**Background**

A university robotics group studies learned walking, crawling and falling. It needs a small two-legged humanoid that one person can pick up and restart after each fall. The robot falls on purpose, many times a day. Its arms carry nothing; they brace and gesture.

**Goals**

- Twenty driven axes, shared among legs, arms and neck.
- At most 950 mm tall when standing, and at most 18 kg ready to run.
- The hip lifts the thigh at least 95° forward, and the knee folds at least 115° in a crouch.
- Each arm reaches at least 350 mm from the shoulder.
- It can stand on one leg for a few seconds.
- It runs untethered for 1 hour at a mean draw of 150 W, with its learned controller on board.
- It survives falls from standing, in any direction, onto the laboratory's mats.
- It finds its own joint positions after every start.
- One person changes the battery without tools.
- A radio stop and a stop on the body each cut all drives, which stay dead until the operator restarts them.

**Constraints**

- Five robots a year.
- Indoor use, dry, at room temperature.
- The laboratory's chargers serve 22.2 V packs.
- Position comes from the laboratory's motion-capture system, which needs four 16 mm balls with M3 studs on the trunk.
- The safety hoist has two hooks. They need M6 eyes 100 mm apart on top of the trunk.
- The maker is a small robot workshop. It makes no hardened moulds or press tools, and one technician assembles each robot with hand tools.

The designer's answer:

**What the body has to bear**

I start with the weight. Eighteen kilograms is the limit, and I aim for 16.2 kg, or 159 N. In a deep crouch on both feet, with the thighs level and the weight under the hips, each knee sees half of that at 145 mm: 79.5 × 0.145 = 11.5 N m. On one leg it is 23 N m.

Standing on one leg is worst for hip roll. I estimate 7.8 kg for trunk, arms and head, 88 mm inboard of the hip, and 4.1 kg for the free leg, 176 mm away. That gives (7.8 × 0.088 + 4.1 × 0.176) × 9.81 = 13.8 N m.

The arms only lift themselves. An arm of about 0.75 kg held out level, with its middle at 0.2 m, needs 1.5 N m.

Twenty axes divide into five per leg (hip yaw, roll and pitch, knee, ankle), four per arm (shoulder pitch and roll, twist, elbow) and two in the neck. I leave out ankle roll and round the soles across instead, so that the foot can roll sideways.

**Two sizes of drive**

One small servo everywhere would be simple, but the one that suits the arms peaks at 4.8 N m, and the knee needs 11.5. The legs therefore get a bought unit with a 9.1:1 planetary stage: 34 N m peak, about 12 N m continuous, 1146°/s, 92 mm across and 44 mm long. Its low ratio also lets a leg give way when it lands. Ten weigh 6.05 kg, over a third of the robot.

| Axis | Needs, N m | Rated / peak, N m |
|---|---|---|
| Hip roll, one leg | 13.8 | 12 / 34 |
| Hip pitch, trunk bowed level (7.8 kg at about 0.2 m, two hips) | 7.7 each | 12 / 34 |
| Knee, two legs / one | 11.5 / 23 | 12 / 34 |
| Ankle, one foot, weight 80 mm ahead | 12.7 | 12 / 34 |
| Shoulder pitch and roll | 1.5 | 1.6 / 4.8 |
| Neck pitch (0.5 kg at about 60 mm) | 0.3 | 1.6 / 4.8 |

Hip yaw, arm twist, elbow and neck yaw carry less than their neighbours. The rated torques are estimates, so long crouches and level arms need a heat test.

**Packing three large units into a hip**

Stacking roll above pitch would add 92 mm to the leg. A roll unit in front of the hip would stand where the lifted thigh has to go. I put it behind, with its output 73 mm back, so that roll and pitch axes cross in one point. The price is weight behind the ankles.

The yaw units sit in the pelvis. Upright, their cases would reach 88 + 46 = 134 mm from the centreline. Leaned inward by 25° they reach 99 mm, and only 2 mm remains between the two cases, so I can't lean them further.

The thigh holds the pitch and knee units side by side. At 145 mm between axes, 53 mm is left between the cases. The ankle unit sits at the foot of a 160 mm shank. A rod from higher up would lighten the shank but add joints and play.

**Nylon where it can be, metal where it can't**

At five a year I print the complicated pieces from PA12 powder: thighs, shanks, yaw links, forearms and skins. Nylon creeps under screw heads, so every M4 screw in it gets a flanged steel sleeve. At 34 N m each of six output screws on a 21 mm radius carries 270 N. On a sleeve 6 mm thick and 9 mm long that is 5 MPa.

The roll link carries the whole leg round a corner. Peak pitch torque twists its neck, 12 mm thick and about 38 mm wide: 34 000 / (0.27 × 38 × 12²) = 23 MPa in shear. That is too near nylon's limit, so I mill the link from 6061-T6.

In the foot, an aluminium plate on the ankle's output drives a 6 mm cheek through two 5 mm dowels 42 mm apart. From the torque alone each takes 34 / 0.042 = 810 N on 4.4 mm of length, 37 MPa. The cheek is screwed to a milled carrier, and that is bonded to a urethane foam sole poured in a two-part mould.

The arms are thin aluminium plates, forks and saddles round the servos, because the servo cases are stiff enough to be part of the arm. Flat pieces are laser-cut 6061-T6. Bent ones are 5052, which takes a tight bend without cracking. The forearms end in flat nylon paddles.

**A frame inside a skin**

A load-bearing nylon shell would save pieces, but a cracked shell would then disable the robot. I prefer a frame of aluminium plates: a bent vee under the yaw units, two 8 mm bridges, two 6 mm sides, then back, tray and top. The nylon skin, mostly 2.5 mm thick, covers it; only the shoulder mounts and the back cover, clamped between the frame and the battery cage, pass load. An 8 mm deck on top carries the neck and the two M6 eyes, 100 mm apart.

The frame is 92 mm wide and 84 mm deep inside. A 200 Wh pack of 78 × 77 × 148 mm would fill it and push out the computer, so the pack goes into an aluminium cage on the back. Two finger latches hold it. Ribs and cage guide it, and the plug floats, so knocks go into the cage.

For falls there are nylon bumpers on the knees, the paddles in front, and a pad behind the radio receiver that passes a backward fall into the cage.

**Knowing where the legs are**

The arm and neck servos have absolute encoders on their outputs. A leg unit's encoder sits on the rotor and repeats every 360 / 9.1 = 39.6°. Each leg axis is therefore driven gently against a solid stop after every start: yaw at 40°, roll at 45° out, hip pitch at 115° forward. The controller's limits lie inside these. Yaw comes first and returns to zero.

**Power and leads**

Two electronic switches in series feed all drives. Each has its own loop through the radio receiver and the stop button. An open loop clears a latch, which only the operator's start sets again. The computer stays alive on its own 12 V.

Each leg has a 50 A fuse and a 4 mm² pair, and splices branch it to the drives, so that each drive's plug bears only its own current. A span that flexes begins and ends in a clip. At hip yaw it is 116 mm long and needs 100 mm at the stops. Fuses are changed through a hatch under the pack.

**Putting it together**

The technician bolts the yaw units and bridges to the pelvis plate and raises the frame. Side shells, shoulder servos, back cover, dock and cage follow. The power board's leads are plugged in from the open front before the tray and chest cover close it. Arms are built on the bench and hung in their yokes; legs go on link by link. Battery, head and lifting eyes come last.

**Check against the brief**

- Twenty axes: met.
- Height: 444 mm above the hip axis and 387 mm below it, 831 mm of 950 mm. Met.
- Mass: 16.2 kg of 18 kg. Met by calculation, to be weighed.
- Thigh lift: 110°, or 105° when the leg is toed in by more than 15°; 95° is asked. Met.
- Knee: 130° in a crouch, over 115°. Met. With a straight hip the shank meets the roll unit at about 114°.
- Arm reach: 397 mm from the shoulder's roll axis, against 350 mm. Met.
- One leg: 13.8 N m is above the roll unit's continuous torque, so for seconds only, or with the trunk leaned over. Without ankle roll it must also balance on the sole's rounded edge. Upright, the mass centre lies 13.8 / 159 = 0.087 m inboard and the sole reaches 0.018 m, so a lean that brings it over the sole must be found, or the sole broadened. To be tested.
- Running time: 200 / 150 = 1.3 h for 1 h. Met at the brief's 150 W; the real draw is to be tested. The computer for the learned controller is on board.
- Joint positions: absolute encoders give those of arms and neck; the legs need their feet off the floor to reach the stops. To be tested.
- Battery without tools: met, with the head upright and facing forward; a turned or tipped head overhangs the pack.
- Stops: both provided, but the power board's circuit isn't in the model yet and must be drawn first. To be proven on each robot.
- Four 16 mm markers on M3 studs, and 22.2 V: met.
- Hoist eyes: M6, 100 mm apart, but the head reaches 26 mm past each and blocks straight lines. Their way round it must be worked out, or the head narrowed.
- Making: printing, cutting, bending, milling and pouring need no hardened mould or press tool. Met. Assembly with hand tools: to be tried.
- Falls: impact loads on yaw links, shoulders, head and radio receiver must be calculated before release; then to be tested.

Some weak spots stay open. With straight legs the mass centre lies about 28 mm behind the ankles, so the robot stands leaning 5° forward. The nylon yaw link is heavily loaded: I estimate 22 to 24 MPa at peak beside the roll unit's top screw, and 0.9° of tilt at the hip. Its fatigue life must be shown, or the link milled from aluminium. The legs can touch when one rolls inward, which the controller must prevent. At 4.8 N m an arm holds only 4.8 / 0.179 = 27 N crosswise at the elbow, so it braces well only with the upper arm in line with the load; a falling pose that ensures this is needed, or stronger shoulder servos. There are no brakes, so a stopped robot goes limp; whether that is acceptable on the hoist or the mats, the laboratory has still to say.

design.py (build123d, millimetres) builds the pieces and their assembly, and ends with product, the parts list, where each made piece names the folder of its shop programs. Its other words: bodies: what moves as one, the first standing still; joins: how the copies of a body hold; joints: a tree, each at 0 in the pose drawn; couples: gears, screws, belts and cables; cables: drawn only; order: each copy with the way it comes from, and how far; show: about six seconds of the product at work; yearly: how many are made in a year; spec: the ratings, loads, sizes and flows of such a product; drives: what moves each axis; tools: tool points with their payload; balances: it walks, flies, swims or balances. Part 1 of 4:

FILE: design.py
"""Every link is drawn for the left side in a frame of its own: x forward, y to the left, z up when the robot stands."""

import math
from bisect import bisect
from collections import defaultdict
from contextlib import contextmanager
from functools import cache, partial
from itertools import accumulate, pairwise

from build123d import *


# ---- Skeleton
HIP_Y, HIP_CANT, HIP_SETBACK = 88, 25, 42  # the yaw axes lean inward and pass behind the pitch axes
THIGH, SHANK = 145, 160
SHOULDER, SHOULDER_UP = (-2, 106, 302), 30  # middle of the pitch servo's face, and the rise of its axis
SHOULDER_REACH, SHOULDER_CRANK, TWIST_DROP, ELBOW_DROP = 36, 30, 100, 57
NECK = (9, 0, 338)

TRUNK_AT, TRUNK_HEADING, TRUNK_LEAN, TRUNK_ROLL = (98, 141, 64.6), 218, 61.5, 3
POSE = {
    "hip yaw": (10, 18), "hip roll": (23, -18), "hip pitch": (22.9, 38.6), "knee": (56, 67), "ankle": (-24, 8),
    "shoulder pitch": (-75.2, -62.5), "shoulder roll": (-20.5, 2), "twist": (-9, -4), "elbow": (-47, -104),
    "neck pitch": (-21,), "neck yaw": (60,),
}
RANGE = {  # the controller's limits
    "hip yaw": (-35, 35), "hip roll": (-20, 40), "hip pitch": (-110, 40), "knee": (0, 130), "ankle": (-55, 55),
    "shoulder pitch": (-170, 60), "shoulder roll": (-40, 90), "twist": (-90, 90), "elbow": (-106, 42),
    "neck pitch": (-35, 35), "neck yaw": (-70, 70),
}
# The controller also holds the neck's pitch to 25 back while the head is turned, and the shoulder's to 120 forward until the arm is 50 out
# A leg that is toed in more than 15 swings up under the pelvis plate, so the controller then holds its hip pitch to 105 forward
CROUCH = -45  # hip pitch at which a fully folded shank clears the roll actuator behind the hip
# A leg's encoders repeat every 39.6 degrees, so after each start every leg axis is driven gently against a stop, and zeroed there.
# Hip yaw comes first and goes back to 0; from there the hip pitch reaches its stop at any roll.
YAW_STOP, ROLL_STOP, PITCH_STOP, TOE_DOWN_STOP = 40, 45, -115, 60

# ---- Fasteners
CLEARANCE = {2: 2.4, 2.5: 2.9, 3: 3.4, 4: 4.5}
PITCH = {2.5: 0.45, 3: 0.5, 4: 0.7, 6: 1.0, 16: 1.0}
CAP_HEAD = {2.5: 4.5, 3: 5.5, 4: 7.0}  # ISO 4762
BUTTON_HEAD = {2.5: (4.7, 1.4), 3: (5.7, 1.65), 4: (7.6, 2.2)}  # ISO 7380
KEY = {2: 1.3, 2.5: 1.5, 3: 2.0, 4: 2.5}
SINK = 2.24  # ISO 10642 head over thread
INSERT, NUT = 5, (5.5, 2.4)  # length of the brass inserts; across flats and height of an M3 nut
OUTPUT_SLEEVE, CASE_SLEEVE, SLEEVE_FLANGE = (6, 8), (7, 10), 1  # every M4 screw in nylon has a steel sleeve: body and flange
SLEEVE_PRESS, PLUG_PRESS = 0.08, 0.04  # by how much a sleeve and a plug are thicker than their seats
PRINT_PLAY, LEAD_IN, SHELL_WALL, SEAM = 0.3, 0.5, 2.5, 0.3

# ---- Leg actuator: output face at z = 0, body below; its two ports lie on either side of x
ACTUATOR_R, ACTUATOR_FACE, ACTUATOR_RIM, ACTUATOR_BACK = 46, -2, -33, -44
OUTPUT_R, OUTPUT_BOLT_R, OUTPUT_BOLT_ANGLES, OUTPUT_THREAD = 25, 21, (45, 90, 135, 225, 270, 315), 9
OUTPUT_PIN, OUTPUT_PIN_RISE, PILOT_R, PILOT_DEPTH = 4, 3, 13, 2
NYLON_PILOT, METAL_PILOT, PIN_HOLE = (PILOT_R - 0.15, 1.7), (PILOT_R - 0.02, 1.5), 4.1  # what enters the output, and the holes for its pins
CASE_BOLT_R, CASE_BOLTS, CASE_THREAD, CASE_GRIP = 40, 6, 7, 4
COVER_SCREW_R, COVER_SCREWS, COVER_DISC_R = 42, 8, 22
COVER_SLOTS = [(38.5, 157.5, 22, 2.5), (26, 149, 24, 1.5), (26, 257, 24, 1.5)]  # radius, angle, arc and width
PORT_Z, PORT_W, PORT_H, PORT_R, PORT_SPREAD, PLUG_L, PLUG_NOSE = -37.5, 16, 6, 39, 22.5, 9, (14, 4, 5)
OUTPUT_BEARING_R, OUTPUT_BEARING_W = 33, 8  # crossed roller bearing 50 x 66 x 8
GEAR_TOP, GEAR_W, SUN_R, PLANET_R, RING_R = -13, 8, 3, 10.5, 28
STATOR_R, STATOR_TOP, STATOR_W, STATOR_TEETH = (30.5, 40.5), -13, 13, 36
ROTOR_R, ROTOR_WEB, ROTOR_SHAFT_R, ROTOR_BEARING_R, DRIVER_Z = 43.5, -27.5, 6, 10.5, -38
RATIO = 9.1

# ---- Servo: axis along z, with z = 0 at the middle of the case's thickness, horn above, tail toward -x
SERVO_L, SERVO_W, SERVO_T, SERVO_NOSE = 58.5, 33.5, 44, 13.75
SERVO_SIDE_X, SERVO_SIDE_Z, SERVO_THREAD = (-8, -40), 8, 5
SERVO_CORNER_X, SERVO_FACE_Y, SERVO_FACE_X, SERVO_NOSE_Z = (10.5, -41.5), 13.5, -20, 8
SERVO_BACK_SOCKET, SERVO_SIDE_SOCKET, SERVO_PLUG = (-29, 6.5), (-24, -10), (12, 4.6, 4, 2)
CROSS_RECESS = 2.4, 0.6, 0.9  # in the case screws' heads: length, width and depth
HORN_R, HORN_FACE, HORN_T, HORN_BOLT_R, HUB_R, HUB_RISE = 13, 24.6, 4.4, 11, 4.5, 3

# ---- Arm
SHEET, SHEET_BEND = 2, 2
FORK_W, FORK_DEPTH, FORK_PAST, FORK_NOTCH_R = 28, 32, 3, 5
FORK_BOLT_ANGLES, FORK_BASE_BOLTS, FORK_WINDOW = (-90, -45, 0, 45, 90), ((8, 0), (-4, 0), (0, 16), (0, -16)), (21, 11, 5)
YOKE_W, YOKE_T, YOKE_CHAMFER, YOKE_STRAIGHT = 27, 4, (6, 8), 15  # the arch's corners: inside and outside
YOKE_PLAY, BEND_PLAY = 0.05, 0.2  # a side: of the milled yoke, and of the thin bent forks and saddles, whose screws draw them in
SADDLE_W, SADDLE_DEPTH = 44, 20
ARM_PLATE_T, ARM_PLATE_EDGE, WINDOW_R = 2.5, 0.4, 1.6
ARM_PLATE = [(13, -2.5, 5), (13.5, -42, 20), (-2.5, -113, 5), (-45, -113, 5), (-45, -89, 10), (-12, -2.5, 5)]
ARM_WINDOWS = [[(-6, -13), (5.5, -13), (5.5, -36)], [(-8, -20), (-0.5, -36), (-15.5, -36)], [(-21, -46), (7, -46), (-5, -82)],
               [(-21.5, -55), (-8, -86), (-35, -86)], [(-35, -95.5), (-13, -95.5), (-13, -104.5), (-35, -104.5)]]
SHOULDER_STOP_L, SHOULDER_STOP_H, SHOULDER_STOP_LIP = 27, 5.5, 4
ELBOW_STOP, ELBOW_STOP_T = [(17, 25), (-23, 24), (-23, -2), (-17, 3), (-17, 9), (-8, 15.5), (17, 16.5)], (2.3, 5)
FOREARM_CRANK, FOREARM_L, FOREARM_WRIST, FOREARM_TWIST, FOREARM_Y, FOREARM_ROOT = 42, 194, 92, 28, 9, 35
PADDLE_T, PADDLE_W, PADDLE_EDGE, PADDLE_END, LAP = 15, 32, 4, 11, (114, 148)

# ---- Hip
YAW_OUTPUT_Z, YAW_DISC_R, YAW_DISC_Z, ROLL_OUTPUT_X, YAW_CLEAR_R = 70, 48, 65, -73, 47.5
YAW_CUP_RISE = 3.5  # the cup round the roll actuator is thickest where it joins the webs
YAW_WEB = [(35, 65), (35, 58), (11, 44), (-7, 23), (-21, 23), (-21, 4), (-25, -2), (-28, -2), (-28, 46), (-48, 48), (-48, 65)]
THIGH_SWEEP = [(YAW_CLEAR_R, -2), (56, 13), (60.5, 30), (70, 50)]  # radius about the roll axis, and x: room for the thigh at PITCH_STOP, at any roll
BROW_Z, BROW_SLEEVE, BROW_GRIP = 33, (7, 12), 14  # the leg pries at the roll actuator's top screw, which has a thick brow under a wide flange
YAW_WEB_Y, YAW_GROOVE = 52.5, (7.6, 6.6)  # width and depth of the two grooves in which the yaw stops run
GUSSET, GUSSET_T, GUSSET_Y = [(11, 55, 2), (-5, 51, 2), (-22, 35, 2), (-20, 22, 1), (-7, 22, 1), (13, 44.5, 2)], 10, 44  # let into the web
GUSSET_BOLTS, GUSSET_TIES, TIE_HOLE, GUSSET_CLIP_TURN = ((7, 48), (-1, 41), (-5, 32)), ((-17.5, 32), (-16, 26)), 2.5, 200
RING_T, RING_R_OUT, CUP_DEPTH, BOSS_R, RING_BORE_R, OUTPUT_GRIP = 6, 49, 14, 26, 28, 10
HIP_OUTPUT_Y, ROLL_ARM_Y, ROLL_ARM_R, ROLL_BACK_X, ROLL_BACK_R, ROLL_NECK = 21, (27, 41), 35, (-68, -56), 32, 19
ROLL_ARM = [(0, 35), (-28, 35, 6), (-42, ROLL_NECK, 7), (ROLL_BACK_X[1], ROLL_NECK, 7), (ROLL_BACK_X[1], 35), (-76, 35), (-76, -35), (-42, -35, 3), (-30, -28, 7), (-14, -32)]
ROLL_FILLET, LINK_THREAD = 3, 9
ROLL_LUG, ROLL_LUG_RISE = [(-47, -16), (-33, -16), (-33, -36), (-47, -36)], 4
ROLL_POINTER, ROLL_POINTER_BOLTS, ROLL_POINTER_T = [(-58, 5), (-48, 5), (-36, -11), (-36, -16), (-58, -16)], ((-53, -1), (-51.5, -10.5)), 10
POINTER_ANGLE, POINTER, POINTER_T, POINTER_BOLTS, POINTER_FOOT = 50, (10, 48, 10), 8, (15, 28.5), (36, 13)
POINTER_SLOT, POINTER_PLAY = 2, 0.1

# ---- Thigh and shank
HIP_RING_R, THIGH_Y, THIGH_EDGE, LINK_BEVEL = 54, (-12, 25), 9, 6
THIGH_SIDE = [(0, 0), (53, 10), (56, -20), (56, -134), (46, -162), (0, -145), (-26, -106), (-15.5, -66, 16), (-24, -47)]
THIGH_POCKETS = [[(-9, -58), (12, -58), (12, -90), (-13, -90)], [(18, -54), (46, -36), (46, -112), (18, -94)]]
THIGH_SHIELD, SHIELD_RISE, SHIELD_CREASE, SHIELD_RAMP, SHIELD_R = [(36, -38, 20), (47, -22), (47, -62), (34, -70), (14, -70), (6, -36.5)], 6, 28, (-52, -70), (37, 51)
THIGH_INSERTS, THIGH_SCREWS, THIGH_CLAMP, KNEE_CLAMP = ((1, -75), (35, -97)), ((36, -115), (7, -69)), (31, -77), (78, 0, 125)
BUMPER, BUMPER_Y, BUMPER_BOLTS = [(56, -78), (64, -84), (65, -108), (62, -110), (62, -138), (56, -134)], (-8, 14), (-94, -122)
KNEE_OUTPUT_Y, SHANK_Y, KNEE_DISC_R, KNEE_CLEAR_R = 13, (-6, 18, 25), 39, 41
SHANK_SIDE = [(0, 0), (27, 28), (54, 6), (54, -35), (50, -38), (50, -138), (0, -160), (-26, -120), (-12, -86, 20), (-13, -55, 20), (-25, -30)]
SHANK_POCKET = [(-4, -60), (42, -48), (42, -112), (-4, -102)]
SHANK_LUG, SHANK_NOTCH, SHANK_SCREWS = [(-12, -58), (-27, -61), (-27, -77), (-12, -80)], (-17, -91, 7), ((39, 1), (41, -28), (13, -111))
ANKLE_STOP, ANKLE_STOP_T, ANKLE_CLEAR_R = [(9, -125, 3), (50, -103), (50, -136), (23, -136)], 6, 33
ANKLE_LUG_Y = 23.5
ROLL_CLOCK, HIP_CLOCK, KNEE_CLOCK, ANKLE_CLOCK = 60, 300, 90, 45  # where each actuator's ports look, from x toward z, but the roll's from y toward z
YAW_PORT, ROLL_PORT, HIP_PORT, KNEE_PORT, ANKLE_PORT = 1, -1, 1, 1, -1  # which of its two ports takes the plug
KNEE_PLATE_T, KNEE_PLATE_R, KNEE_PLATE_W, KNEE_PLATE_L, KNEE_PLATE_LEAN = 4, 31, 38, 96, 19
KNEE_PLATE_BOLTS, KNEE_PLATE_ROW, HEAD_SEAT = (56, 67, 78, 89), 14, (8, 2.2)

# ---- Foot
ANKLE_PLATE_T, ANKLE_PLATE_R, ANKLE_PLATE_L, ANKLE_PLATE_W, ANKLE_PLATE_LEAN, ANKLE_BOLTS = 6, 29, 40, 62, 12, (34, 11)
ANKLE_PLATE_EDGE, ANKLE_SPOT = 0.8, (13, 0.3)  # the spot face in its middle: radius and depth
CARRIER_THREAD, DOWEL, DOWEL_SPREAD, DOWEL_SEAT = 9, (5, 10), 21, (4.98, 4.7)  # the dowels are pressed half-way into the ankle plate, whose seats are reamed under size
REAM_STOCK, REAM_RUN_OUT = 0.2, 0.5  # by how much the drill is thinner than the reamer, and goes deeper
CHEEK_T, CARRIER_Y, CARRIER_CLEAR_R, FOOT_BOLT_R, FOOT_BOLT_ANGLES = 6, (-12, 18), 50, 55, (-110, -75, -43)
CHEEK = [(-23, -25, 2), (-26, -57, 4), (16, -60, 10), (66, -48, 1), (66, -44, 1), (39, -22, 4), (24, -23, 6), (8, -28, 20), (-10, -28, 6)]
CHEEK_SLOT, CHEEK_SLOT_LAND, CHEEK_SLOT_RISE = 4.5, 15, 1
CARRIER = [(-27, -43, 2), (-27, -60, 3), (18, -63, 20), (80, -57, 2), (80, -53, 1.5), (44, -31, 2)]
SOLE_PARTING = -68
SOLE_ROWS = [(-39, 16.5, -82, -57), (-20, 18, -82, -57), (15, 17.5, -80, -60), (50, 19, -81, -56), (80, 21, -82, -54), (110, 19, -82, -55)]  # heel and ball are level
SOLE_DIMPLE, HEEL_DOME, TOE_DOME = (90, 5), 12, 17

# ---- Trunk frame
PELVIS_T, PELVIS_BEND, PELVIS_R = 5, 8, 47
BRIDGE_T, BRIDGE_SPREAD, BRIDGE_TOP, BRIDGE_DIP, BRIDGE_THREAD = 8, 36, 128, (26, 121), 9
BRIDGE_ARCH, BRIDGE_FOOT_BOLTS, BRIDGE_END_BOLTS = [(-34, 108, 4), (-26, 113, 10), (-8, 115, 10)], (-39, -52), (115.5, 123.5)  # arch: across and along the yaw axis
SIDE_Y, SIDE_T, BACK_X, BACK_T, TRAY_X, TRAY_T, TOP_Z, TOP_T = 46, 6, -54, 4, 30, 3, 295, 3
SIDE_TAIL, BACK_Z, BACK_W, TRAY_Z = [(BACK_X, 152, 10), (-82.5, 127, 3), (-82.5, 111, 3), (0, 111, 3)], (156, 309), 54, (151, 281)
SIDE_WINDOWS = [[(-36, 146), (15, 146), (15, 190), (-36, 190)], [(-40, 200), (15, 200), (15, 240), (-40, 240)], [(-39, 266), (10, 266), (10, 281), (-39, 281)]]
BACK_BOLTS, TRAY_BOLTS, TOP_BOLTS, EDGE_THREAD, TIP_RELIEF = (196, 234, 282), (165, 250), (-38, 20), 8, 2.5
FUSE_HATCH, GROMMET_AT, GROMMET = (237, 60, 48), (-43.5, 30.5), (12, 14, 17, 1.5)  # grommet: bore, body, flange and its height
DECK, DECK_T, DECK_BEVEL = [(43, 0, 8), (4, 64, 8), (-11, 64, 8), (-49, 0, 8)], 8, 6
DECK_BOLTS, EYE_AT, EYE_R, EYE_WIRE, EYE_COLLAR = ((-15, 31), (8, 33)), (-4, 50), 11, 2.8, (10, 5)
SLOPE_DEPTH, MOUNT_X, MOUNT_BOTTOM, MOUNT_ROUND, MOUNT_WALL, MOUNT_RIM = 42, (-54, 40.7), 249, 20, 3.5, 4
MOUNT_FOOT, MOUNT_NOSE, MOUNT_FLANGE = (-53, 26, 20.5, 35), (25, 20, 28), (40, 3)
MOUNT_BOLTS, MOUNT_GRIP, MOUNT_TIE, LEAD_WAY = ((22, 272), (-8, 258), (-34, 259)), 7, (-45, 50), (14, 9)

# ---- Trunk skin: z, half width, back x, front x, fullness in front and behind, x of the widest line
SKIN_ROWS = [(24, 106, -98, 14, 3.2, 3.2, -42), (68, 106, -98, 16, 3.2, 3.2, -42), (88, 105, -98, 26, 3.0, 3.2, -42), (104, 98, -97, 45, 3.1, 3.0, -40),
             (122, 90, -92, 61, 3.8, 3.0, -32), (145, 85, -80, 64, 4.6, 3.2, -20), (170, 86, -69, 64, 5, 3.8, -8), (205, 93, -66, 64, 5, 4.4, 0),
             (245, 97, -66, 64, 5, 4.6, 0), (304, 94, -66, 63, 5, 4.6, 0)]
CHEST_X, CHEST_SEAM, BACK_FACE, BACK_SEAM, BACK_COVER_Z = 60, 41, -62, -47, (154, 184)
CHEST_BOLTS = ((131, 73), (162, 77), (181, 79), (214, 84))  # z, y
CHEST_GRIP, CHEST_TOP_BOLT, CHEST_TONGUE = 4, (50, 21), 4.5
SHELL_BOLTS, SHELL_GRIP, SHELL_BOSS_R, BACK_COVER_BOLT = ((-46, 160), (22, 224)), 5, 5.5, (196, 80)
GROIN = [(16, -1), (80, -1), (80, 6), (40, 6, 30)]  # in front the hip rim rises out of the way of the lifted thigh: from the yaw axis and the rim
FLANK_SLIT = (-20, 97), (5, 103), 1.5
LEAD_SLOT, VENTS = (136, 56, 28), (5, 12, 4, 110, 120)  # the slot for all leads lies across the seam, under the dock cover
STOP_AT, STOP_PANEL, STOP_THREAD, STOP_NUT, STOP_HEAD_R = (-72, 224), 3, 16, (18, 3), 14
STOP_WELL_R, STOP_KEYWAY = 13.5, (1.7, 17.9)  # room for an 18 mm socket on its nut; the keyway of IEC 60947-5-1 for a hole of 16
SWITCH_AT, SWITCH_PANEL, SWITCH_BODY = (-65, 191), 2, (19, 12.7, 11)  # a snap-in rocker for a 19 x 13 cut-out

# ---- Battery cage, radio and markers
CAGE_Y, CAGE_BACK, CAGE_FLANGE, CAGE_Z, CAGE_SHOULDER = 39, -145, 55, (172, 318), 303
CAGE_WINDOWS = [[(-131, 292), (-68, 292), (-131, 196)], [(-73, 184), (-120, 184), (-73, 260)]]
CAGE_SLOT, CAGE_BOLTS = (-95, 307, 44, 7), (180, 248, 272)
BATTERY_X, BATTERY_Y, BATTERY_TOP, BATTERY_ROUND, BATTERY_LATCH, LATCH_RIM = (-142.5, -64.5), 38.7, 320, 24, (-106, 21, 24, 15), 1.5
BATTERY_NOSE, CATCH_REACH, CATCH_PLAY, GUIDE_RIB, SOCKET_PLAY, SOCKET_TAPER = 2.5, 1.7, 0.8, (33.5, 3, 12), 1, 2  # rib: y, width and lead-in
DOCK_X, DOCK_BOTTOM, DOCK_EAR, SPACER_Y, SPACER_Z, SPACER_AF = (-140, -84), 141, (-132, -123), 39, 164, 8
DOCK_EAR_R, DOCK_SADDLE = 6, 10  # a saddle rests on each spacer, ahead of the pack's middle
SOCKET, SOCKET_X, SOCKET_DROP, SOCKET_BOLT, DOCK_BOLTS, DOCK_BOLT_Z = (14, 30, 6), -108, 16, 21, (-119, -92), 148
SOCKET_BLADE = 8, 1.5, 7  # length, thickness and height of its two blades
DOCK_COVER, DOCK_COVER_Y = [(-155, 167), (-140, 157), (-80, 157), (-91, 135), (-99, 108), (-100, 90), (-105, 90), (-154, 136)], 42
DOCK_SCREW_SEAT, DOCK_GROOVE, DOCK_NOTCH = (4, 1), (3, 13), (22, 26, 107, 5)  # notch for each leg's leads and their clip: y, width, top and corner
RADIO_X, RADIO_Y, RADIO_Z, ANTENNA = (-191, -152), 35, (176, 250), (-171, -14, 62)
CLIP_T, CLIP_W, RADIO_BOLT, CLIP_BOLT_Y, RADIO_PAD = 2, 14, (-159, 208), 20, (54, 58)
MARKER_R, BACK_MARKERS, MARKER_POST, CHEST_MARKER = 8, (302, 217), 50, (75, 293, 10)

CABLE_CLIP, LEAD_CLIP, CLIP_BASE = (9, 4.1, 9), (6.5, 2, 6), 2  # for a leg's leads and for the servos': from screw to bundle, the bundle's radius, and width
TIE, CLIP_POST, CLIP_BOSS_R = (3.8, 2.5, 1, 4), 8, 4.5  # a tie's radius, width, thickness and head
PELVIS_CLIP, PELVIS_CLIP_TILT, YAW_CLIP_Z, BRANCH_CLIP = (-101, 28, 100), 20, 61, (8, -99, -20)  # on the thigh: x, z and turn
MOUNT_CLIP, MOUNT_CLIP_TURN, FRAME_CLIP = (-54, -16, 3), 215, (-20, 291)  # the first from the shoulder's axis

# ---- Electronics
BOARD_T, BOARD_LIFT, POWER_LIFT, BOARD_CORNER = 1.6, 6, 12, 3
POWER_BOARD, POWER_BOARD_Z, INTERFACE_BOARD, INTERFACE_BOARD_Z, BOARD_HOLE_INSET = (88, 116), 226, (90, 80), 226, 4
POWER_PLUGS = {"battery": (0, -50), "left leg": (26, 45.5), "right leg": (-26, 45.5), "left arm": (13, 54.2), "neck": (0, 54.2), "right arm": (-13, 54.2),
               "radio": (-23.75, -54), "computer": (-30, -46), "fan": (-21, -46), "stop button": (-40, -42), "main switch": (-40.5, -29.5), "interface": (40, 17.5)}
BOARD_LEAD = ["GND", "+12V", "ARM", "GND", "BEAT", "MID_SENSE", "DRIVES_SENSE", "HEAT", "RIGHT_AMPS", "LEFT_AMPS"]  # the cores between the two boards
LEG_FUSE, BATTERY_POLES = (21, FUSE_HATCH[0] - POWER_BOARD_Z), (8, -8)
SWITCH_PLUG_TURN = 90  # its latch looks away from the frame side, where a finger reaches it
INTERFACE_PLUGS = {"left arm": (30, 30), "neck": (17, 30), "power": (-6, 30), "right arm": (-30, 30), "left hip": (31, -30), "left knee": (19.5, -30),
                   "inertial unit": (7, -30), "computer": (-7, -33), "right knee": (-19.5, -30), "right hip": (-31, -30)}
COMPUTER, COMPUTER_Z, COMPUTER_BOLTS, COMPUTER_H, FAN, FAN_BOLT = (86, 90), 234, (30, 39), 26, (40, 10), 16
IMU, IMU_Z, IMU_BOLT = (36, 24, 11), 166, 22

# ---- Head, from the neck's pitch axis
HEAD_Z, HEAD_X, HEAD_HALF, HEAD_ROUND = (31, 106), (-69, 63), (76, 56), 13
FACE_T, FACE_LEDGE = 3.5, (2, 3)
HEAD_BACK_SLOPE, FACE_SET_BACK, VISOR, VISOR_Z, VISOR_GROOVE = (5, 36), 5, (82, 24), 77, 2.5
FACE_BOLT, HEAD_BRACKET, HEAD_BOLT_Y = (47, 56), (66, 83, 38), 31


# ======== Drawing aids

UP, DOWN, LEFT, RIGHT, FORWARD, BACKWARD = (0, 0, 1), (0, 0, -1), (0, 1, 0), (0, -1, 0), (1, 0, 0), (-1, 0, 0)
ON_FLOOR, FROM_TOP = (Align.CENTER, Align.CENTER, Align.MIN), (Align.CENTER, Align.CENTER, Align.MAX)
CUT, KEEP = Mode.SUBTRACT, Mode.INTERSECT


def at(x=0, y=0, z=0, way=UP, x_dir=None):
    """A place whose z axis looks along way."""
    return Plane((x, y, z), x_dir=x_dir, z_dir=way).location


def flip(place):
    """The same place on the right side of the body."""
    p = Plane(place)
    return Plane(*((v.X, -v.Y, v.Z) for v in (p.origin, p.x_dir, p.z_dir))).location


def both(places):
    return [*places, *map(flip, places)]


def lifted(places, rise):
    return [p * Pos(0, 0, rise) for p in places]


def polar(r, angle):
    return r * math.cos(math.radians(angle)), r * math.sin(math.radians(angle))


def circle_of(place, r, angles):
    return [place * Pos(*polar(r, a)) for a in angles]


def side_plane(y):
    """Sketches in x and z; an extrusion runs inward from y."""
    return Plane.XZ.offset(-y)


def outline(points, radius=0):
    """A face through (u, v) or (u, v, corner radius)."""
    corners = []
    for k, p in enumerate(points):
        here, r = Vector(*p[:2]), p[2] if len(p) > 2 else radius
        a, b = ((Vector(*q[:2]) - here).normalized() for q in (points[k - 1], points[(k + 1) % len(points)]))
        half = math.radians(a.get_angle(b)) / 2
        corners.append([here + a * (r / math.tan(half)), here + (a + b).normalized() * (r / math.sin(half) - r), here + b * (r / math.tan(half))] if r else [here])
    edges = []
    for c, following in zip(corners, corners[1:] + corners[:1]):
        edges += [Edge.make_three_point_arc(*c)] if len(c) == 3 else []
        edges += [Edge.make_line(c[-1], following[0])] if (c[-1] - following[0]).length > 1e-6 else []
    face = Face(Wire(edges))
    return face if face.normal_at().Z > 0 else -face


def rectangle(width, height, u=0, v=0):
    return [(u + a * width / 2, v + b * height / 2) for a, b in ((-1, -1), (1, -1), (1, 1), (-1, 1))]


def prism(plane, points, depth, radius=0, mode=Mode.ADD):
    """Extrudes an outline that is drawn on the plane."""
    extrude(plane * outline(points, radius), depth, dir=plane.z_dir, mode=mode)


def slab(points, y_in, y_out, radius=0, mode=Mode.ADD):
    """Extrudes a side view (x, z) between two values of y."""
    prism(side_plane(y_out), points, y_out - y_in, radius, mode)


def block(x, y, z, mode=Mode.ADD, place=Location()):
    """A box between two values of each coordinate."""
    with Locations(place * Pos(*(sum(v) / 2 for v in (x, y, z)))):
        Box(*(abs(v[1] - v[0]) for v in (x, y, z)), mode=mode)


def barrel(places, r, low, high, mode=Mode.ADD):
    """A cylinder from low to high along the z axis of each place."""
    with Locations(*lifted(places if isinstance(places, list) else [places], low)):
        Cylinder(r, high - low, align=ON_FLOOR, mode=mode)


def turned(places, points, mode=Mode.ADD):
    """Revolves a half section (r, z) about the z axis of each place."""
    solid = Solid.revolve(Plane.XZ * outline(points), 360, Axis.Z)
    add([solid.moved(p) for p in (places if isinstance(places, list) else [places])], mode=mode)


def screw_holes(places, d, depth, room=0):
    """Clearance holes under screw heads at these places, with a counterbore of this height above."""
    barrel(places, CLEARANCE[d] / 2, -depth, 0.01 * bool(room), CUT)
    if room:
        barrel(places, CAP_HEAD[d] / 2 + 0.4, 0, room, CUT)


def seated_holes(places, depth):
    """Clearance holes for M4 button heads that lie flush in a plate."""
    screw_holes(places, 4, depth)
    barrel(places, HEAD_SEAT[0] / 2, 0, HEAD_SEAT[1], CUT)


def sunk_holes(places, d, depth, room=0):
    """Clearance holes with a 90 degree countersink."""
    r, rim = CLEARANCE[d] / 2, SINK * d / 2
    above = [(rim, room), (0, room)] if room else [(0, 0)]
    turned(places, [(0, -depth), (r, -depth), (r, r - rim), (rim, 0), *above], CUT)


def tapped_holes(places, d, depth):
    barrel(places, d / 2, -depth, 0, CUT)


def blind_tapped_holes(places, d, depth):
    """A thread of this depth, and the core drill's run-out beneath it."""
    core, floor = (d - PITCH[d]) / 2, depth + 3 * PITCH[d]
    turned(places, [(0, 0), (d / 2, 0), (d / 2, -depth), (core, -depth), (core, -floor), (0, -floor - 0.6 * core)], CUT)


def insert_holes(places):
    """Seats for heat-set M3 inserts, with room beneath for the screw's tip."""
    barrel(places, 2, -INSERT - 2, 0, CUT)


def sleeve_holes(places, sleeve, length, room):
    """Seats for flanged sleeves under screw heads at these places, with a counterbore of this height above."""
    barrel(places, (sleeve[0] - SLEEVE_PRESS) / 2, -length - 1, 0, CUT)
    barrel(places, sleeve[1] / 2 + PRINT_PLAY, -SLEEVE_FLANGE, room, CUT)


def arc_slot(plane, r, middle, arc, width, depth):
    """Cuts a curved slot with round ends, about the plane's origin."""
    slot = Face(Wire([Edge.make_circle(r, start_angle=middle - arc / 2, end_angle=middle + arc / 2)]).offset_2d(width / 2))
    extrude(plane * slot, -depth, dir=plane.z_dir, mode=CUT)


def bent_strip(path, thickness, radius):
    """The section of a bent sheet: path is its face on the right hand, and the metal lies to the left of it."""
    points = [Vector(*p) for p in path]
    ways = [(b - a).normalized() for a, b in zip(points, points[1:])]
    lefts = [Vector(-w.Y, w.X) for w in ways]
    near, far = [(*path[0], 0)], [(*tuple(points[0] + lefts[0] * thickness)[:2], 0)]
    for p, a, b, m, n in zip(points[1:], ways, ways[1:], lefts, lefts[1:]):
        q, outside = p + (m + n) * (thickness / (1 + m.dot(n))), a.cross(b).Z > 0
        near.append((p.X, p.Y, radius + thickness * outside))
        far.append((q.X, q.Y, radius + thickness * (not outside)))
    return [*near, (*path[-1], 0), (*tuple(points[-1] + lefts[-1] * thickness)[:2], 0), *far[::-1]]


def lobe(r, length, half_width, corner):
    """Straight flanks that touch a circle about the origin and run to a square end at x = length, without the round end itself."""
    angle = math.degrees(math.atan2(half_width, length) + math.acos(r / math.hypot(length, half_width)))
    x, y = polar(r, angle)
    return [(0, 0), (x, -y), (length, -half_width, corner), (length, half_width, corner), (x, y)]


def section(x, y0, y1, z0, z1, above, below, mid):
    """The outline across x, widest at height mid. above, below: 2 an ellipse, 3 full, 6 nearly square."""
    y, half, edges = (y0 + y1) / 2, (y1 - y0) / 2, []
    for high, power in ((z1 - mid, above), (z0 - mid, below)):
        turns = [k * math.pi / 400 for k in range(401)]
        rise = [abs(math.sin(t)) ** (2 / power) if 0 < k < 400 else 0 for k, t in enumerate(turns)]
        fine = [Vector(x, y + half * math.copysign(abs(math.cos(t)) ** (2 / power), math.cos(t)), mid + high * r) for t, r in zip(turns, rise)]
        run = [0, *accumulate((b - a).length for a, b in zip(fine, fine[1:]))]
        spots = [(bisect(run, s := run[-1] * k / 16) - 1, s) for k in range(1, 16)]
        points = [fine[0], *(fine[i] + (fine[i + 1] - fine[i]) * ((s - run[i]) / (run[i + 1] - run[i])) for i, s in spots), fine[-1]]
        ways = [Vector(0, 0, way * high).normalized() * (run[-1] / 16) for way in (1, -1)]
        edges.append(Edge.make_spline(points, ways, parameters=list(range(17)), scale=False))
    return Wire(edges)


def dome(row, depth):
    """Rows that close an end over depth."""
    x, y0, y1, z0, z1, above, below, mid = row
    y = (y0 + y1) / 2
    return [(x + depth * (1 - math.sqrt(1 - f * f)), y + (y0 - y) * f, y + (y1 - y) * f, mid + (z0 - mid) * f, mid + (z1 - mid) * f, above, below, mid)
            for f in (0.15, 0.3, 0.45, 0.6, 0.75, 0.87, 0.95, 1)]


def lofted(rows, count, plane=Plane.XY):
    """A smooth solid along the plane's x through rows (x, y0, y1, z0, z1, above, below, mid), laid at even steps."""
    steps = [math.hypot(b[0] - a[0], max(abs(v - u) for u, v in zip(a[1:5], b[1:5]))) for a, b in zip(rows, rows[1:])]
    rates = [[(v - u) / h for u, v in zip(a, b)] for a, b, h in zip(rows, rows[1:], steps)]
    slopes = [rates[0], *([2 * p * q / (p + q) if p * q > 0 else 0 for p, q in zip(a, b)] for a, b in zip(rates, rates[1:])), rates[-1]]
    wires = []
    for i in range(count):
        s, k = i * sum(steps) / (count - 1), 0
        while k < len(steps) - 1 and s > steps[k]:
            s, k = s - steps[k], k + 1
        t, h = s / steps[k], steps[k]
        wires.append(plane * section(*((1 + 2 * t) * (1 - t) ** 2 * a + t * (1 - t) ** 2 * h * p + t * t * (3 - 2 * t) * b + t * t * (t - 1) * h * q
                                       for a, b, p, q in zip(rows[k], rows[k + 1], slopes[k], slopes[k + 1]))))
    return Solid.make_loft(wires)


def mirrored(left):
    with BuildPart() as right:
        add(left.mirror(Plane.XZ))
    return right.part


# ======== Seats and screw places, each in the frame of the link that carries it

def side_seat(x, y, z, clock):
    """A seat that looks outward, with its x axis turned from forward toward up."""
    c, s = polar(1, clock)
    return at(x, y, z, LEFT, (c, 0, s))


def output_bolts(seat, grip):
    return circle_of(seat * Pos(0, 0, grip), OUTPUT_BOLT_R, OUTPUT_BOLT_ANGLES)


def output_pins(seat=Location()):
    return circle_of(seat, OUTPUT_BOLT_R, (0, 180))


def case_bolts(seat, grip):
    return circle_of(seat * Pos(0, 0, ACTUATOR_FACE + grip), CASE_BOLT_R, [(k + 0.5) * 360 / CASE_BOLTS for k in range(CASE_BOLTS)])


def port(seat, k):
    """The mouth of an actuator's socket 1 or -1; z looks out of it."""
    return seat * Rot(0, 0, k * PORT_SPREAD) * at(PORT_R, 0, PORT_Z, FORWARD, LEFT)


def side_socket(seat, k):
    return seat * at(SERVO_SIDE_SOCKET[0], k * SERVO_W / 2, SERVO_SIDE_SOCKET[1], (0, k, 0), FORWARD)


def back_socket(seat, k):
    return seat * at(SERVO_BACK_SOCKET[0], k * SERVO_BACK_SOCKET[1], -SERVO_T / 2, DOWN, FORWARD)


def back_thread(seat, k, x_dir):
    """The mouth of one of the two threads in a servo's back."""
    return seat * at(SERVO_FACE_X, k * SERVO_FACE_Y, -SERVO_T / 2, DOWN, x_dir)


def horn_bolts(place, angles=range(0, 360, 45)):
    return circle_of(place, HORN_BOLT_R, angles)


def servo_side_bolts(seat, rise, xs=SERVO_SIDE_X, zs=(SERVO_SIDE_Z, -SERVO_SIDE_Z), sides=(1, -1)):
    return [seat * at(x, s * (SERVO_W / 2 + rise), z, (0, s, 0)) for s in sides for x in xs for z in zs]


PELVIS = Pos(-HIP_SETBACK, HIP_Y, 0) * Rot(HIP_CANT, 0, 0)
PELVIS_FLOOR = YAW_OUTPUT_Z - ACTUATOR_FACE - PELVIS_T
YAW_SEAT = at(0, 0, YAW_OUTPUT_Z, DOWN, FORWARD)
ROLL_SEAT = at(ROLL_OUTPUT_X + HIP_SETBACK, 0, 0, FORWARD, (0, *polar(1, ROLL_CLOCK)))
ROLL_OUTPUT = at(ROLL_OUTPUT_X, 0, 0, FORWARD, LEFT)
HIP_OUTPUT, HIP_SEAT = side_seat(0, HIP_OUTPUT_Y, 0, 0), side_seat(0, HIP_OUTPUT_Y, 0, HIP_CLOCK)
KNEE_SEAT, KNEE_OUTPUT = side_seat(0, KNEE_OUTPUT_Y, -THIGH, KNEE_CLOCK), side_seat(0, KNEE_OUTPUT_Y, 0, KNEE_PLATE_LEAN - 90)
ANKLE_SEAT, ANKLE_OUTPUT = side_seat(0, KNEE_OUTPUT_Y, -SHANK, ANKLE_CLOCK), side_seat(0, KNEE_OUTPUT_Y, 0, ANKLE_PLATE_LEAN - 90)
KNEE_GRIP, ANKLE_BOSS = SHANK_Y[2] - KNEE_OUTPUT_Y, CARRIER_Y[1] + CHEEK_T - KNEE_OUTPUT_Y
KNEE_PLATE_SEAT = KNEE_OUTPUT * Pos(0, 0, KNEE_GRIP)
FOOT_Y = sum(CARRIER_Y) / 2
CARRIER_W = CARRIER_Y[1] - CARRIER_Y[0]

knee_plate_bolts = [at(x, s * KNEE_PLATE_ROW, KNEE_PLATE_T) for x in KNEE_PLATE_BOLTS for s in (1, -1)]
knee_output_bolts = output_bolts(Location(), KNEE_PLATE_T - HEAD_SEAT[1])
ankle_output_bolts = output_bolts(Location(), ANKLE_BOSS + ANKLE_PLATE_T - HEAD_SEAT[1])
ankle_plate_bolts = [at(ANKLE_BOLTS[0], s * ANKLE_BOLTS[1], ANKLE_BOSS + ANKLE_PLATE_T - HEAD_SEAT[1]) for s in (1, -1)]
ankle_dowels = [Pos(ANKLE_BOLTS[0], s * DOWEL_SPREAD, ANKLE_BOSS) for s in (1, -1)]
yaw_posts = case_bolts(YAW_SEAT, PELVIS_T)[1::3]  # two of the yaw actuator's screws stand out on sleeves, as its stops
yaw_case_bolts = [p for k, p in enumerate(case_bolts(YAW_SEAT, PELVIS_T)) if k % 3 != 1]
brow_bolt, roll_case_bolts = case_bolts(ROLL_SEAT, BROW_GRIP)[0], case_bolts(ROLL_SEAT, CASE_GRIP)[1:]
gusset_bolts = [at(x, GUSSET_Y + GUSSET_T, z, LEFT) for x, z in GUSSET_BOLTS]
gusset_ties = [at(x, GUSSET_Y + GUSSET_T, z, LEFT) for x, z in GUSSET_TIES]
GUSSET_MID = Pos(0, GUSSET_Y + GUSSET_T / 2, 0)
roll_pointer_bolts = [at(x, ROLL_ARM_Y[1] + ROLL_POINTER_T, z, LEFT) for x, z in ROLL_POINTER_BOLTS]
POINTER_SEAT = side_seat(0, ROLL_ARM_Y[1] - POINTER_SLOT, 0, POINTER_ANGLE) * Pos(0, -POINTER[2] / 2, 0)  # its striking flank points at the axis
pointer_bolts = [at(x, 0, POINTER_T) for x in POINTER_BOLTS]
roll_link_threads = lifted(roll_pointer_bolts, -ROLL_POINTER_T) + [POINTER_SEAT * p for p in lifted(pointer_bolts, -POINTER_T)]
bumper_bolts = [at(BUMPER[0][0] + 3, sum(BUMPER_Y) / 2, z, FORWARD) for z in BUMPER_BOLTS]
thigh_inserts = [at(x, THIGH_Y[1], z, LEFT) for x, z in THIGH_INSERTS]
thigh_screws = [at(x, THIGH_Y[1], z, LEFT) for x, z in THIGH_SCREWS]
shank_screws = [at(x, SHANK_Y[2], z, LEFT) for x, z in SHANK_SCREWS]
THIGH_CLAMP_SEAT = side_seat(THIGH_CLAMP[0], THIGH_Y[1], THIGH_CLAMP[1], 180)
KNEE_CLAMP_SEAT = Pos(*KNEE_CLAMP[:2], KNEE_PLATE_T) * Rot(0, 0, KNEE_CLAMP[2])
PELVIS_CLIP_SEAT = Pos(PELVIS_CLIP) * Rot(0, PELVIS_CLIP_TILT, 0) * at(way=BACKWARD, x_dir=RIGHT)
YAW_CLIP_SEAT = at(-YAW_DISC_R, 0, YAW_CLIP_Z, BACKWARD, DOWN)
GUSSET_CLIP_SEAT = side_seat(*gusset_ties[0].position, GUSSET_CLIP_TURN)
BRANCH_CLIP_SEAT = side_seat(BRANCH_CLIP[0], THIGH_Y[1], *BRANCH_CLIP[1:])


def foot_bolts(y, way=LEFT):
    return [at(x, y, z, way) for x, z in (polar(FOOT_BOLT_R, a) for a in FOOT_BOLT_ANGLES)]


SHOULDER_AXIS = Pos(SHOULDER) * Rot(SHOULDER_UP, 0, 0)
SHOULDER_HORN = at(0, -SERVO_T / 2, 0, LEFT, FORWARD)
SHOULDER_SEAT, SLOPE = SHOULDER_AXIS * SHOULDER_HORN, Plane(SHOULDER_AXIS * at(0, -SLOPE_DEPTH, 0, LEFT, FORWARD))
YOKE_END = Rot(-SHOULDER_CRANK, 0, 0) * Pos(0, SHOULDER_REACH, 0)
HORN_RISE = HORN_FACE - SERVO_T / 2
YOKE_INSIDE, FORK_INSIDE, SADDLE_INSIDE = HORN_FACE + YOKE_PLAY, HORN_FACE + BEND_PLAY, SERVO_W / 2 + BEND_PLAY
ROLL_SERVO, TWIST_SERVO = at(0, 0, 0, FORWARD, UP), at(0, 0, -TWIST_DROP, DOWN, FORWARD)
ELBOW_HORN = at(0, 0, 0, LEFT, DOWN)
ELBOW_SERVO = Pos(0, 0, -ELBOW_DROP) * ELBOW_HORN
YAW_SERVO = at(0, 0, ELBOW_DROP + SERVO_T / 2, DOWN, FORWARD)
BLADE = Pos(0, FOREARM_Y, -FORK_DEPTH) * Rot(0, -FOREARM_CRANK, 0) * Rot(0, 0, -FOREARM_TWIST)

yoke_base_bolts = horn_bolts(at(0, HORN_RISE + YOKE_T, 0, LEFT, FORWARD))
yoke_arm_bolts = [p for s in (1, -1) for p in horn_bolts(YOKE_END * at(s * (YOKE_INSIDE + YOKE_T), 0, 0, (s, 0, 0), RIGHT), FORK_BOLT_ANGLES[1:-1])]
fork_arm_bolts = [p for s in (1, -1) for p in horn_bolts(at(0, s * (FORK_INSIDE + SHEET), 0, (0, s, 0), DOWN), FORK_BOLT_ANGLES)]
fork_base_bolts = [at(x, y, SHEET - FORK_DEPTH) for x, y in FORK_BASE_BOLTS]
forearm_bolts = fork_base_bolts[:-1]
saddle_horn_bolts = horn_bolts(at(0, 0, -HORN_RISE - SHEET, DOWN), range(45, 360, 90))
saddle_side_bolts = servo_side_bolts(ELBOW_SERVO, BEND_PLAY + SHEET, SERVO_SIDE_X[1:])
arm_plate_bolts = [at(s * SERVO_SIDE_Z, SERVO_W / 2 + ARM_PLATE_T, x, LEFT) for x in SERVO_SIDE_X for s in (1, -1)] + \
                  [at(x, SERVO_W / 2 + ARM_PLATE_T, s * SERVO_SIDE_Z - TWIST_DROP, LEFT) for x in SERVO_SIDE_X for s in (1, -1)]
shoulder_stop_bolts = [at(s * SERVO_NOSE_Z, 0, SERVO_NOSE + 2) for s in (1, -1)]
elbow_stop_bolts = [at(s * SERVO_FACE_Y, SERVO_T / 2 + ELBOW_STOP_T[0], -ELBOW_DROP - SERVO_FACE_X, LEFT) for s in (1, -1)]
mount_servo_bolts = servo_side_bolts(SHOULDER_SEAT, MOUNT_WALL, zs=(SERVO_SIDE_Z,))
MOUNT_CLIP_SEAT = SHOULDER_AXIS * at(*MOUNT_CLIP, BACKWARD, (0, *polar(1, MOUNT_CLIP_TURN)))
ROLL_POST_SEAT, TWIST_CLIP_SEAT = back_thread(ROLL_SERVO, -1, LEFT), back_thread(TWIST_SERVO, 1, RIGHT)
ROLL_CLIP_SEAT, ELBOW_CLIP_SEAT = ROLL_POST_SEAT * Pos(0, 0, CLIP_POST), at(*saddle_side_bolts[0].position, BACKWARD, RIGHT)
neck_clip_seats = [at(s * SERVO_FACE_Y, SERVO_T / 2, -SERVO_FACE_X, LEFT, UP) for s in (-1, 1)]
head_bracket_bolts = [at(x, SERVO_W / 2 + SHEET, ELBOW_DROP + SERVO_T / 2 - SERVO_SIDE_Z, LEFT) for x in SERVO_SIDE_X]
HEAD_CLIP_SEAT = at(*head_bracket_bolts[0].position, LEFT, DOWN)
head_bolts = [at(x, HEAD_BOLT_Y, HEAD_BRACKET[1] - SHEET, DOWN) for x in SERVO_SIDE_X]
HEAD_TAPER = math.degrees(math.atan2(HEAD_HALF[0] - HEAD_HALF[1], HEAD_Z[1] - HEAD_Z[0]))
face_bolts = both([at(FACE_BOLT[0], HEAD_HALF[0] - (FACE_BOLT[1] - HEAD_Z[0]) * math.tan(math.radians(HEAD_TAPER)), FACE_BOLT[1], (0, *polar(1, HEAD_TAPER)))])

SIDE_OUT, SIDE_MID, BACK_OUT, TRAY_OUT, TOP_OUT = SIDE_Y + SIDE_T, SIDE_Y + SIDE_T / 2, BACK_X - BACK_T, TRAY_X + TRAY_T, TOP_Z + TOP_T
DECK_TOP = TOP_OUT + DECK_T
bridge_seats = [Pos(s * BRIDGE_SPREAD - HIP_SETBACK, 0, 0) for s in (1, -1)]
pelvis_bolts = [PELVIS * at(s * BRIDGE_SPREAD, across, PELVIS_FLOOR, DOWN) for s in (1, -1) for across in BRIDGE_FOOT_BOLTS]
bridge_bolts = [seat * at(0, SIDE_OUT, z, LEFT) for seat in bridge_seats for z in BRIDGE_END_BOLTS]
back_bolts = [at(BACK_OUT, SIDE_MID, z, BACKWARD) for z in BACK_BOLTS]

tray_bolts = [at(TRAY_OUT, SIDE_MID, z, FORWARD) for z in TRAY_BOLTS]
top_bolts = [at(x, SIDE_MID, TOP_OUT) for x in TOP_BOLTS]
deck_bolts = [at(x, y, DECK_TOP) for x, y in DECK_BOLTS]
eye_seats = both([at(*EYE_AT, DECK_TOP, UP, FORWARD)])
neck_bolts = [Pos(NECK) * p for p in fork_base_bolts]
mount_bolts = [at(x, SIDE_OUT + MOUNT_GRIP, z, LEFT) for x, z in MOUNT_BOLTS]
shell_bolts = [at(x, SIDE_OUT + SHELL_GRIP, z, LEFT) for x, z in SHELL_BOLTS]
FRAME_CLIP_SEAT = at(FRAME_CLIP[0], SIDE_Y, FRAME_CLIP[1], RIGHT, DOWN)
chest_bolts = [at(CHEST_SEAM + CHEST_GRIP, y, z, FORWARD) for z, y in CHEST_BOLTS]
chest_top_bolts = both([at(*CHEST_TOP_BOLT, TOP_OUT)])
STOP_SEAT, SWITCH_SEAT = (at(BACK_FACE, *spot, BACKWARD, UP) for spot in (STOP_AT, SWITCH_AT))
back_cover_bolts = [at(BACK_SEAM - CHEST_GRIP, BACK_COVER_BOLT[1], BACK_COVER_BOLT[0], BACKWARD)]
cage_bolts = [at(BACK_FACE - SHEET, SIDE_MID, z, BACKWARD) for z in CAGE_BOLTS]
marker_seats = [at(BACK_FACE - SHEET, SIDE_MID, z, BACKWARD) for z in BACK_MARKERS]
spacer_seats = [at(BACK_OUT, SPACER_Y, SPACER_Z, BACKWARD, UP)]
dock_ear_bolts = [at(DOCK_EAR[1] - OUTPUT_GRIP, SPACER_Y, SPACER_Z, BACKWARD)]
dock_cover_bolts, dock_cover_inserts = (both([at(x, DOCK_COVER_Y - depth, DOCK_BOLT_Z, LEFT) for x in DOCK_BOLTS]) for depth in (DOCK_SCREW_SEAT[1], SHELL_WALL))
socket_bolts = both([at(SOCKET_X, SOCKET_BOLT, CAGE_Z[0] - 3)])
clip_bolts = both([at(CAGE_BACK + SHEET, CLIP_BOLT_Y, RADIO_BOLT[1], FORWARD)])
clip_nuts = both([at(CAGE_BACK - CLIP_T, CLIP_BOLT_Y, RADIO_BOLT[1], BACKWARD, UP)])
radio_bolts = both([at(RADIO_BOLT[0], RADIO_Y + CLIP_T, RADIO_BOLT[1], LEFT)])
CHEST_MARKER_SEAT = at(MOUNT_X[1], *CHEST_MARKER[:2], FORWARD)
POWER_SEAT = at(BACK_X + POWER_LIFT, 0, POWER_BOARD_Z, FORWARD, LEFT)
INTERFACE_SEAT = at(TRAY_OUT + BOARD_LIFT, 0, INTERFACE_BOARD_Z, FORWARD, LEFT)
COMPUTER_SEAT, IMU_SEAT = at(TRAY_X, 0, COMPUTER_Z, BACKWARD, RIGHT), at(TRAY_X, 0, IMU_Z, BACKWARD, RIGHT)
computer_bolts = both([at(TRAY_OUT, COMPUTER_BOLTS[0], COMPUTER_Z + s * COMPUTER_BOLTS[1], FORWARD) for s in (1, -1)])
imu_bolts = [at(s * IMU_BOLT, 0, 3) for s in (1, -1)]
fan_bolts = [at(s * FAN_BOLT, s * FAN_BOLT, FAN[1]) for s in (1, -1)]


def board_holes(size):
    return [Pos(u * (size[0] / 2 - BOARD_HOLE_INSET), v * (size[1] / 2 - BOARD_HOLE_INSET)) for u in (1, -1) for v in (1, -1)]


power_posts = [POWER_SEAT * p * Pos(0, 0, -POWER_LIFT) for p in board_holes(POWER_BOARD)]
interface_posts = [INTERFACE_SEAT * p * Pos(0, 0, -BOARD_LIFT) for p in board_holes(INTERFACE_BOARD)]


# ======== Bought pieces

def make_screw(standard, d, length):
    r, tip = d / 2, 0.12 * d
    if standard == "ISO4762":
        rim, top = CAP_HEAD[d] / 2, d
        head = [(r, 0), (rim, 0), (rim, 0.9 * d), (rim - 0.1 * d, top)]
    elif standard == "ISO7380":
        rim, top = BUTTON_HEAD[d][0] / 2, BUTTON_HEAD[d][1]
        head = [(r, 0), (rim, 0), (rim, 0.25 * top), (0.75 * rim, 0.7 * top), (0.45 * rim, top)]
    else:
        rim, top = SINK * r, 0
        head = [(r, r - rim), (rim, 0)]
    with BuildPart() as screw:
        turned(Location(), [(0, -length), (r - tip, -length), (r, tip - length), *head, (0, top)])
        with BuildSketch(Plane.XY.offset(top)):
            RegularPolygon(KEY[d] / 2, 6, major_radius=False)
        extrude(amount=-0.4 * d, mode=CUT)
    return screw.part


def make_insert():
    with BuildPart() as insert:
        barrel(Location(), 2, -INSERT, 0)
        tapped_holes(Location(), 3, INSERT)
    return insert.part


def make_nut():
    across_flats, height = NUT
    with BuildPart() as nut:
        with BuildSketch():
            RegularPolygon(across_flats / 2, 6, major_radius=False)
            Circle(1.5, mode=CUT)
        extrude(amount=height)
    return nut.part


def make_dowel():
    r, length = DOWEL[0] / 2, DOWEL[1]
    with BuildPart() as dowel:
        turned(Location(), [(0, 0), (r - 0.2, 0), (r, 0.6), (r, length - 0.6), (r - 0.2, length), (0, length)])
    return dowel.part


def make_sleeve(size, length):
    """Takes a screw's preload, and passes the torque into the nylon over its whole length."""
    (body, flange), bore = size, CLEARANCE[4] / 2
    with BuildPart() as sleeve:
        turned(Location(), [(bore, 0), (flange / 2, 0), (flange / 2, -SLEEVE_FLANGE), (body / 2, -SLEEVE_FLANGE), (body / 2, 0.3 - length), (body / 2 - 0.3, -length), (bore, -length)])
    return sleeve.part


def make_grommet():
    """A nylon snap bushing; four barbed fingers catch under the plate."""
    bore, body, flange, height = GROMMET
    with BuildPart() as grommet:
        turned(Location(), [(bore / 2, -2.5), (body / 2 - 0.3, -2.5), (body / 2 + 0.4, 0), (body / 2, 0), (body / 2, TOP_T), (flange / 2, TOP_T),
                            (flange / 2, TOP_T + height, 1), (bore / 2, TOP_T + height, 1)])
        for turn in (0, 90):
            block((-flange, flange), (-1, 1), (-3, TOP_T), CUT, Rot(0, 0, turn))
    return grommet.part


def make_spacer(d, across_flats, length, stud):
    """A male-female hexagon spacer, standing on z = 0."""
    with BuildPart() as spacer:
        with BuildSketch():
            RegularPolygon(across_flats / 2, 6, major_radius=False)
        extrude(amount=length)
        barrel(Location(), d / 2, -stud, 0)
        tapped_holes(Pos(0, 0, length), d, min(2 * d, length - 1))
    return spacer.part


def make_marker():
    """A reflective ball on its M3 stud; its flat stands on z = 0."""
    with BuildPart() as marker:
        with Locations((0, 0, MARKER_R - 0.5)):
            Sphere(MARKER_R)
        split(bisect_by=Plane.XY)
        barrel(Location(), 1.5, -4, 0)
    return marker.part


def make_lifting_eye():
    across_flats, height = EYE_COLLAR
    with BuildPart() as eye:
        with BuildSketch():
            RegularPolygon(across_flats / 2, 6, major_radius=False)
        extrude(amount=height)
        with Locations(at(0, 0, height + EYE_R + 1, LEFT, UP)):
            Torus(EYE_R, EYE_WIRE)
        barrel(Location(), 3, 0.5 - DECK_T, 0)
    return eye.part


def make_clip(size):
    """A screw mount with a tie drawn tight: its screw is at the origin, and the bundle runs along y through the loop."""
    x, r, width = size
    loop = at(x, 0, CLIP_BASE + r, LEFT)
    with BuildPart() as clip:
        block((-width / 2, x + r), (-width / 2, width / 2), (0, CLIP_BASE))
        barrel(loop, r + 1.1, -TIE[1] / 2, TIE[1] / 2)
        barrel(loop, r, -width, width, CUT)
        barrel(Location(), 1.6, 0, CLIP_BASE, CUT)
    return clip.part


def make_cable_tie():
    """A tie drawn tight round a leg's leads, which run along z."""
    r, width, thickness, head = TIE
    with BuildPart() as tie:
        barrel(Location(), r + thickness, -width / 2, width / 2)
        block((r, r + head), (-head / 2, head / 2), (-head / 2, head / 2))
        barrel(Location(), r, -head, head, CUT)
    return tie.part


def make_stop_button():
    """A latching mushroom for a hole of 16, with a key against turning; the head is drawn in one with the body"""
    r = STOP_THREAD / 2
    with BuildPart() as button:
        turned(Location(), [(0, -26), (r - 0.5, -26), (r - 0.5, -12), (r, -12), (r, 0), (r + 3, 0), (r + 3, 4), (r, 5), (r, 10), (STOP_HEAD_R, 11), (STOP_HEAD_R, 19, 3), (0, 21)])
        prism(Plane.XY, rectangle(2 * (STOP_KEYWAY[1] - STOP_THREAD - PRINT_PLAY), STOP_KEYWAY[0] - 0.1, r), 0.5 - STOP_PANEL)
    return button.part


def make_stop_button_nut():
    across_flats, height = STOP_NUT
    with BuildPart() as nut:
        with BuildSketch():
            RegularPolygon(across_flats / 2, 6, major_radius=False)
            Circle(STOP_THREAD / 2, mode=CUT)
        extrude(amount=height)
    return nut.part


def make_main_switch():
    """A rocker with a sprung barb at each end; the rocker is drawn in one with the body"""
    length, width, depth = SWITCH_BODY
    with BuildPart() as switch:
        prism(Plane.XY, rectangle(length, width), -depth)
        prism(Plane.XY, rectangle(21, 15), 2)
        slab([(-8.3, 2), (8.3, 2), (8.3, 5), (0, 3), (-8.3, 2.2)], -5, 5)
        for s in (1, -1):
            slab([(s * length / 2, -SWITCH_PANEL), (s * (length / 2 + 0.6), -SWITCH_PANEL), (s * length / 2, -8)], -3, 3)
            block((s * 3.1, s * 3.9), (-2.4, 2.4), (-depth - 6, -depth))
    return switch.part


def make_actuator_housing():
    wall, shelf = ACTUATOR_R - 2, ACTUATOR_FACE - OUTPUT_BEARING_W
    with BuildPart() as housing:
        turned(Location(), [(OUTPUT_BEARING_R, ACTUATOR_FACE), (ACTUATOR_R - LEAD_IN, ACTUATOR_FACE), (ACTUATOR_R, ACTUATOR_FACE - LEAD_IN), (ACTUATOR_R, ACTUATOR_RIM),
                            (wall, ACTUATOR_RIM), (wall, shelf - 2), (STATOR_R[0], shelf - 2), (STATOR_R[0], STATOR_TOP - STATOR_W + 2),
                            (RING_R, STATOR_TOP - STATOR_W + 2), (RING_R, shelf), (OUTPUT_BEARING_R, shelf)])
        tapped_holes(case_bolts(Location(), 0), 4, CASE_THREAD)
    return housing.part


def make_output_bearing():
    with BuildPart() as bearing:
        barrel(Location(), OUTPUT_BEARING_R, ACTUATOR_FACE - OUTPUT_BEARING_W, ACTUATOR_FACE)
        barrel(Location(), OUTPUT_R + 0.02, ACTUATOR_RIM, 0, CUT)
    return bearing.part


def make_planet_carrier():
    """The output flange with its two drive pins, three planets and the cage plate behind them."""
    low, orbit = GEAR_TOP - GEAR_W, SUN_R + PLANET_R + 0.1
    with BuildPart() as carrier:
        turned(Location(), [(0, -PILOT_DEPTH), (PILOT_R, -PILOT_DEPTH), (PILOT_R, 0), (OUTPUT_R - LEAD_IN, 0), (OUTPUT_R, -LEAD_IN), (OUTPUT_R, GEAR_TOP + 1), (0, GEAR_TOP + 1)])
        barrel(circle_of(Location(), orbit, (0, 120, 240)), PLANET_R, low, GEAR_TOP)
        barrel(circle_of(Location(), orbit, (0, 120, 240)) + circle_of(Location(), 17, (60, 180, 300)), 2.5, low - 1, GEAR_TOP + 1)
        turned(Location(), [(ROTOR_SHAFT_R + 1, low - 1), (21, low - 1), (21, low - 3.5), (ROTOR_SHAFT_R + 1, low - 3.5)])
        barrel(output_pins(), OUTPUT_PIN / 2, 0, OUTPUT_PIN_RISE)
        tapped_holes(output_bolts(Location(), 0), 4, OUTPUT_THREAD)
    return carrier.part


def make_ring_gear():
    with BuildPart() as ring:
        barrel(Location(), RING_R, GEAR_TOP - GEAR_W, GEAR_TOP)
        barrel(Location(), SUN_R + 2 * PLANET_R + 0.3, ACTUATOR_RIM, 0, CUT)
    return ring.part


def make_stator():
    bore, tip = STATOR_R
    with BuildPart() as stator:
        with BuildSketch(Plane.XY.offset(STATOR_TOP)):
            Circle(tip)
            Circle(bore, mode=CUT)
            with PolarLocations(tip, STATOR_TEETH):
                Rectangle(15, 1.2, mode=CUT)
        extrude(amount=-STATOR_W)
    return stator.part
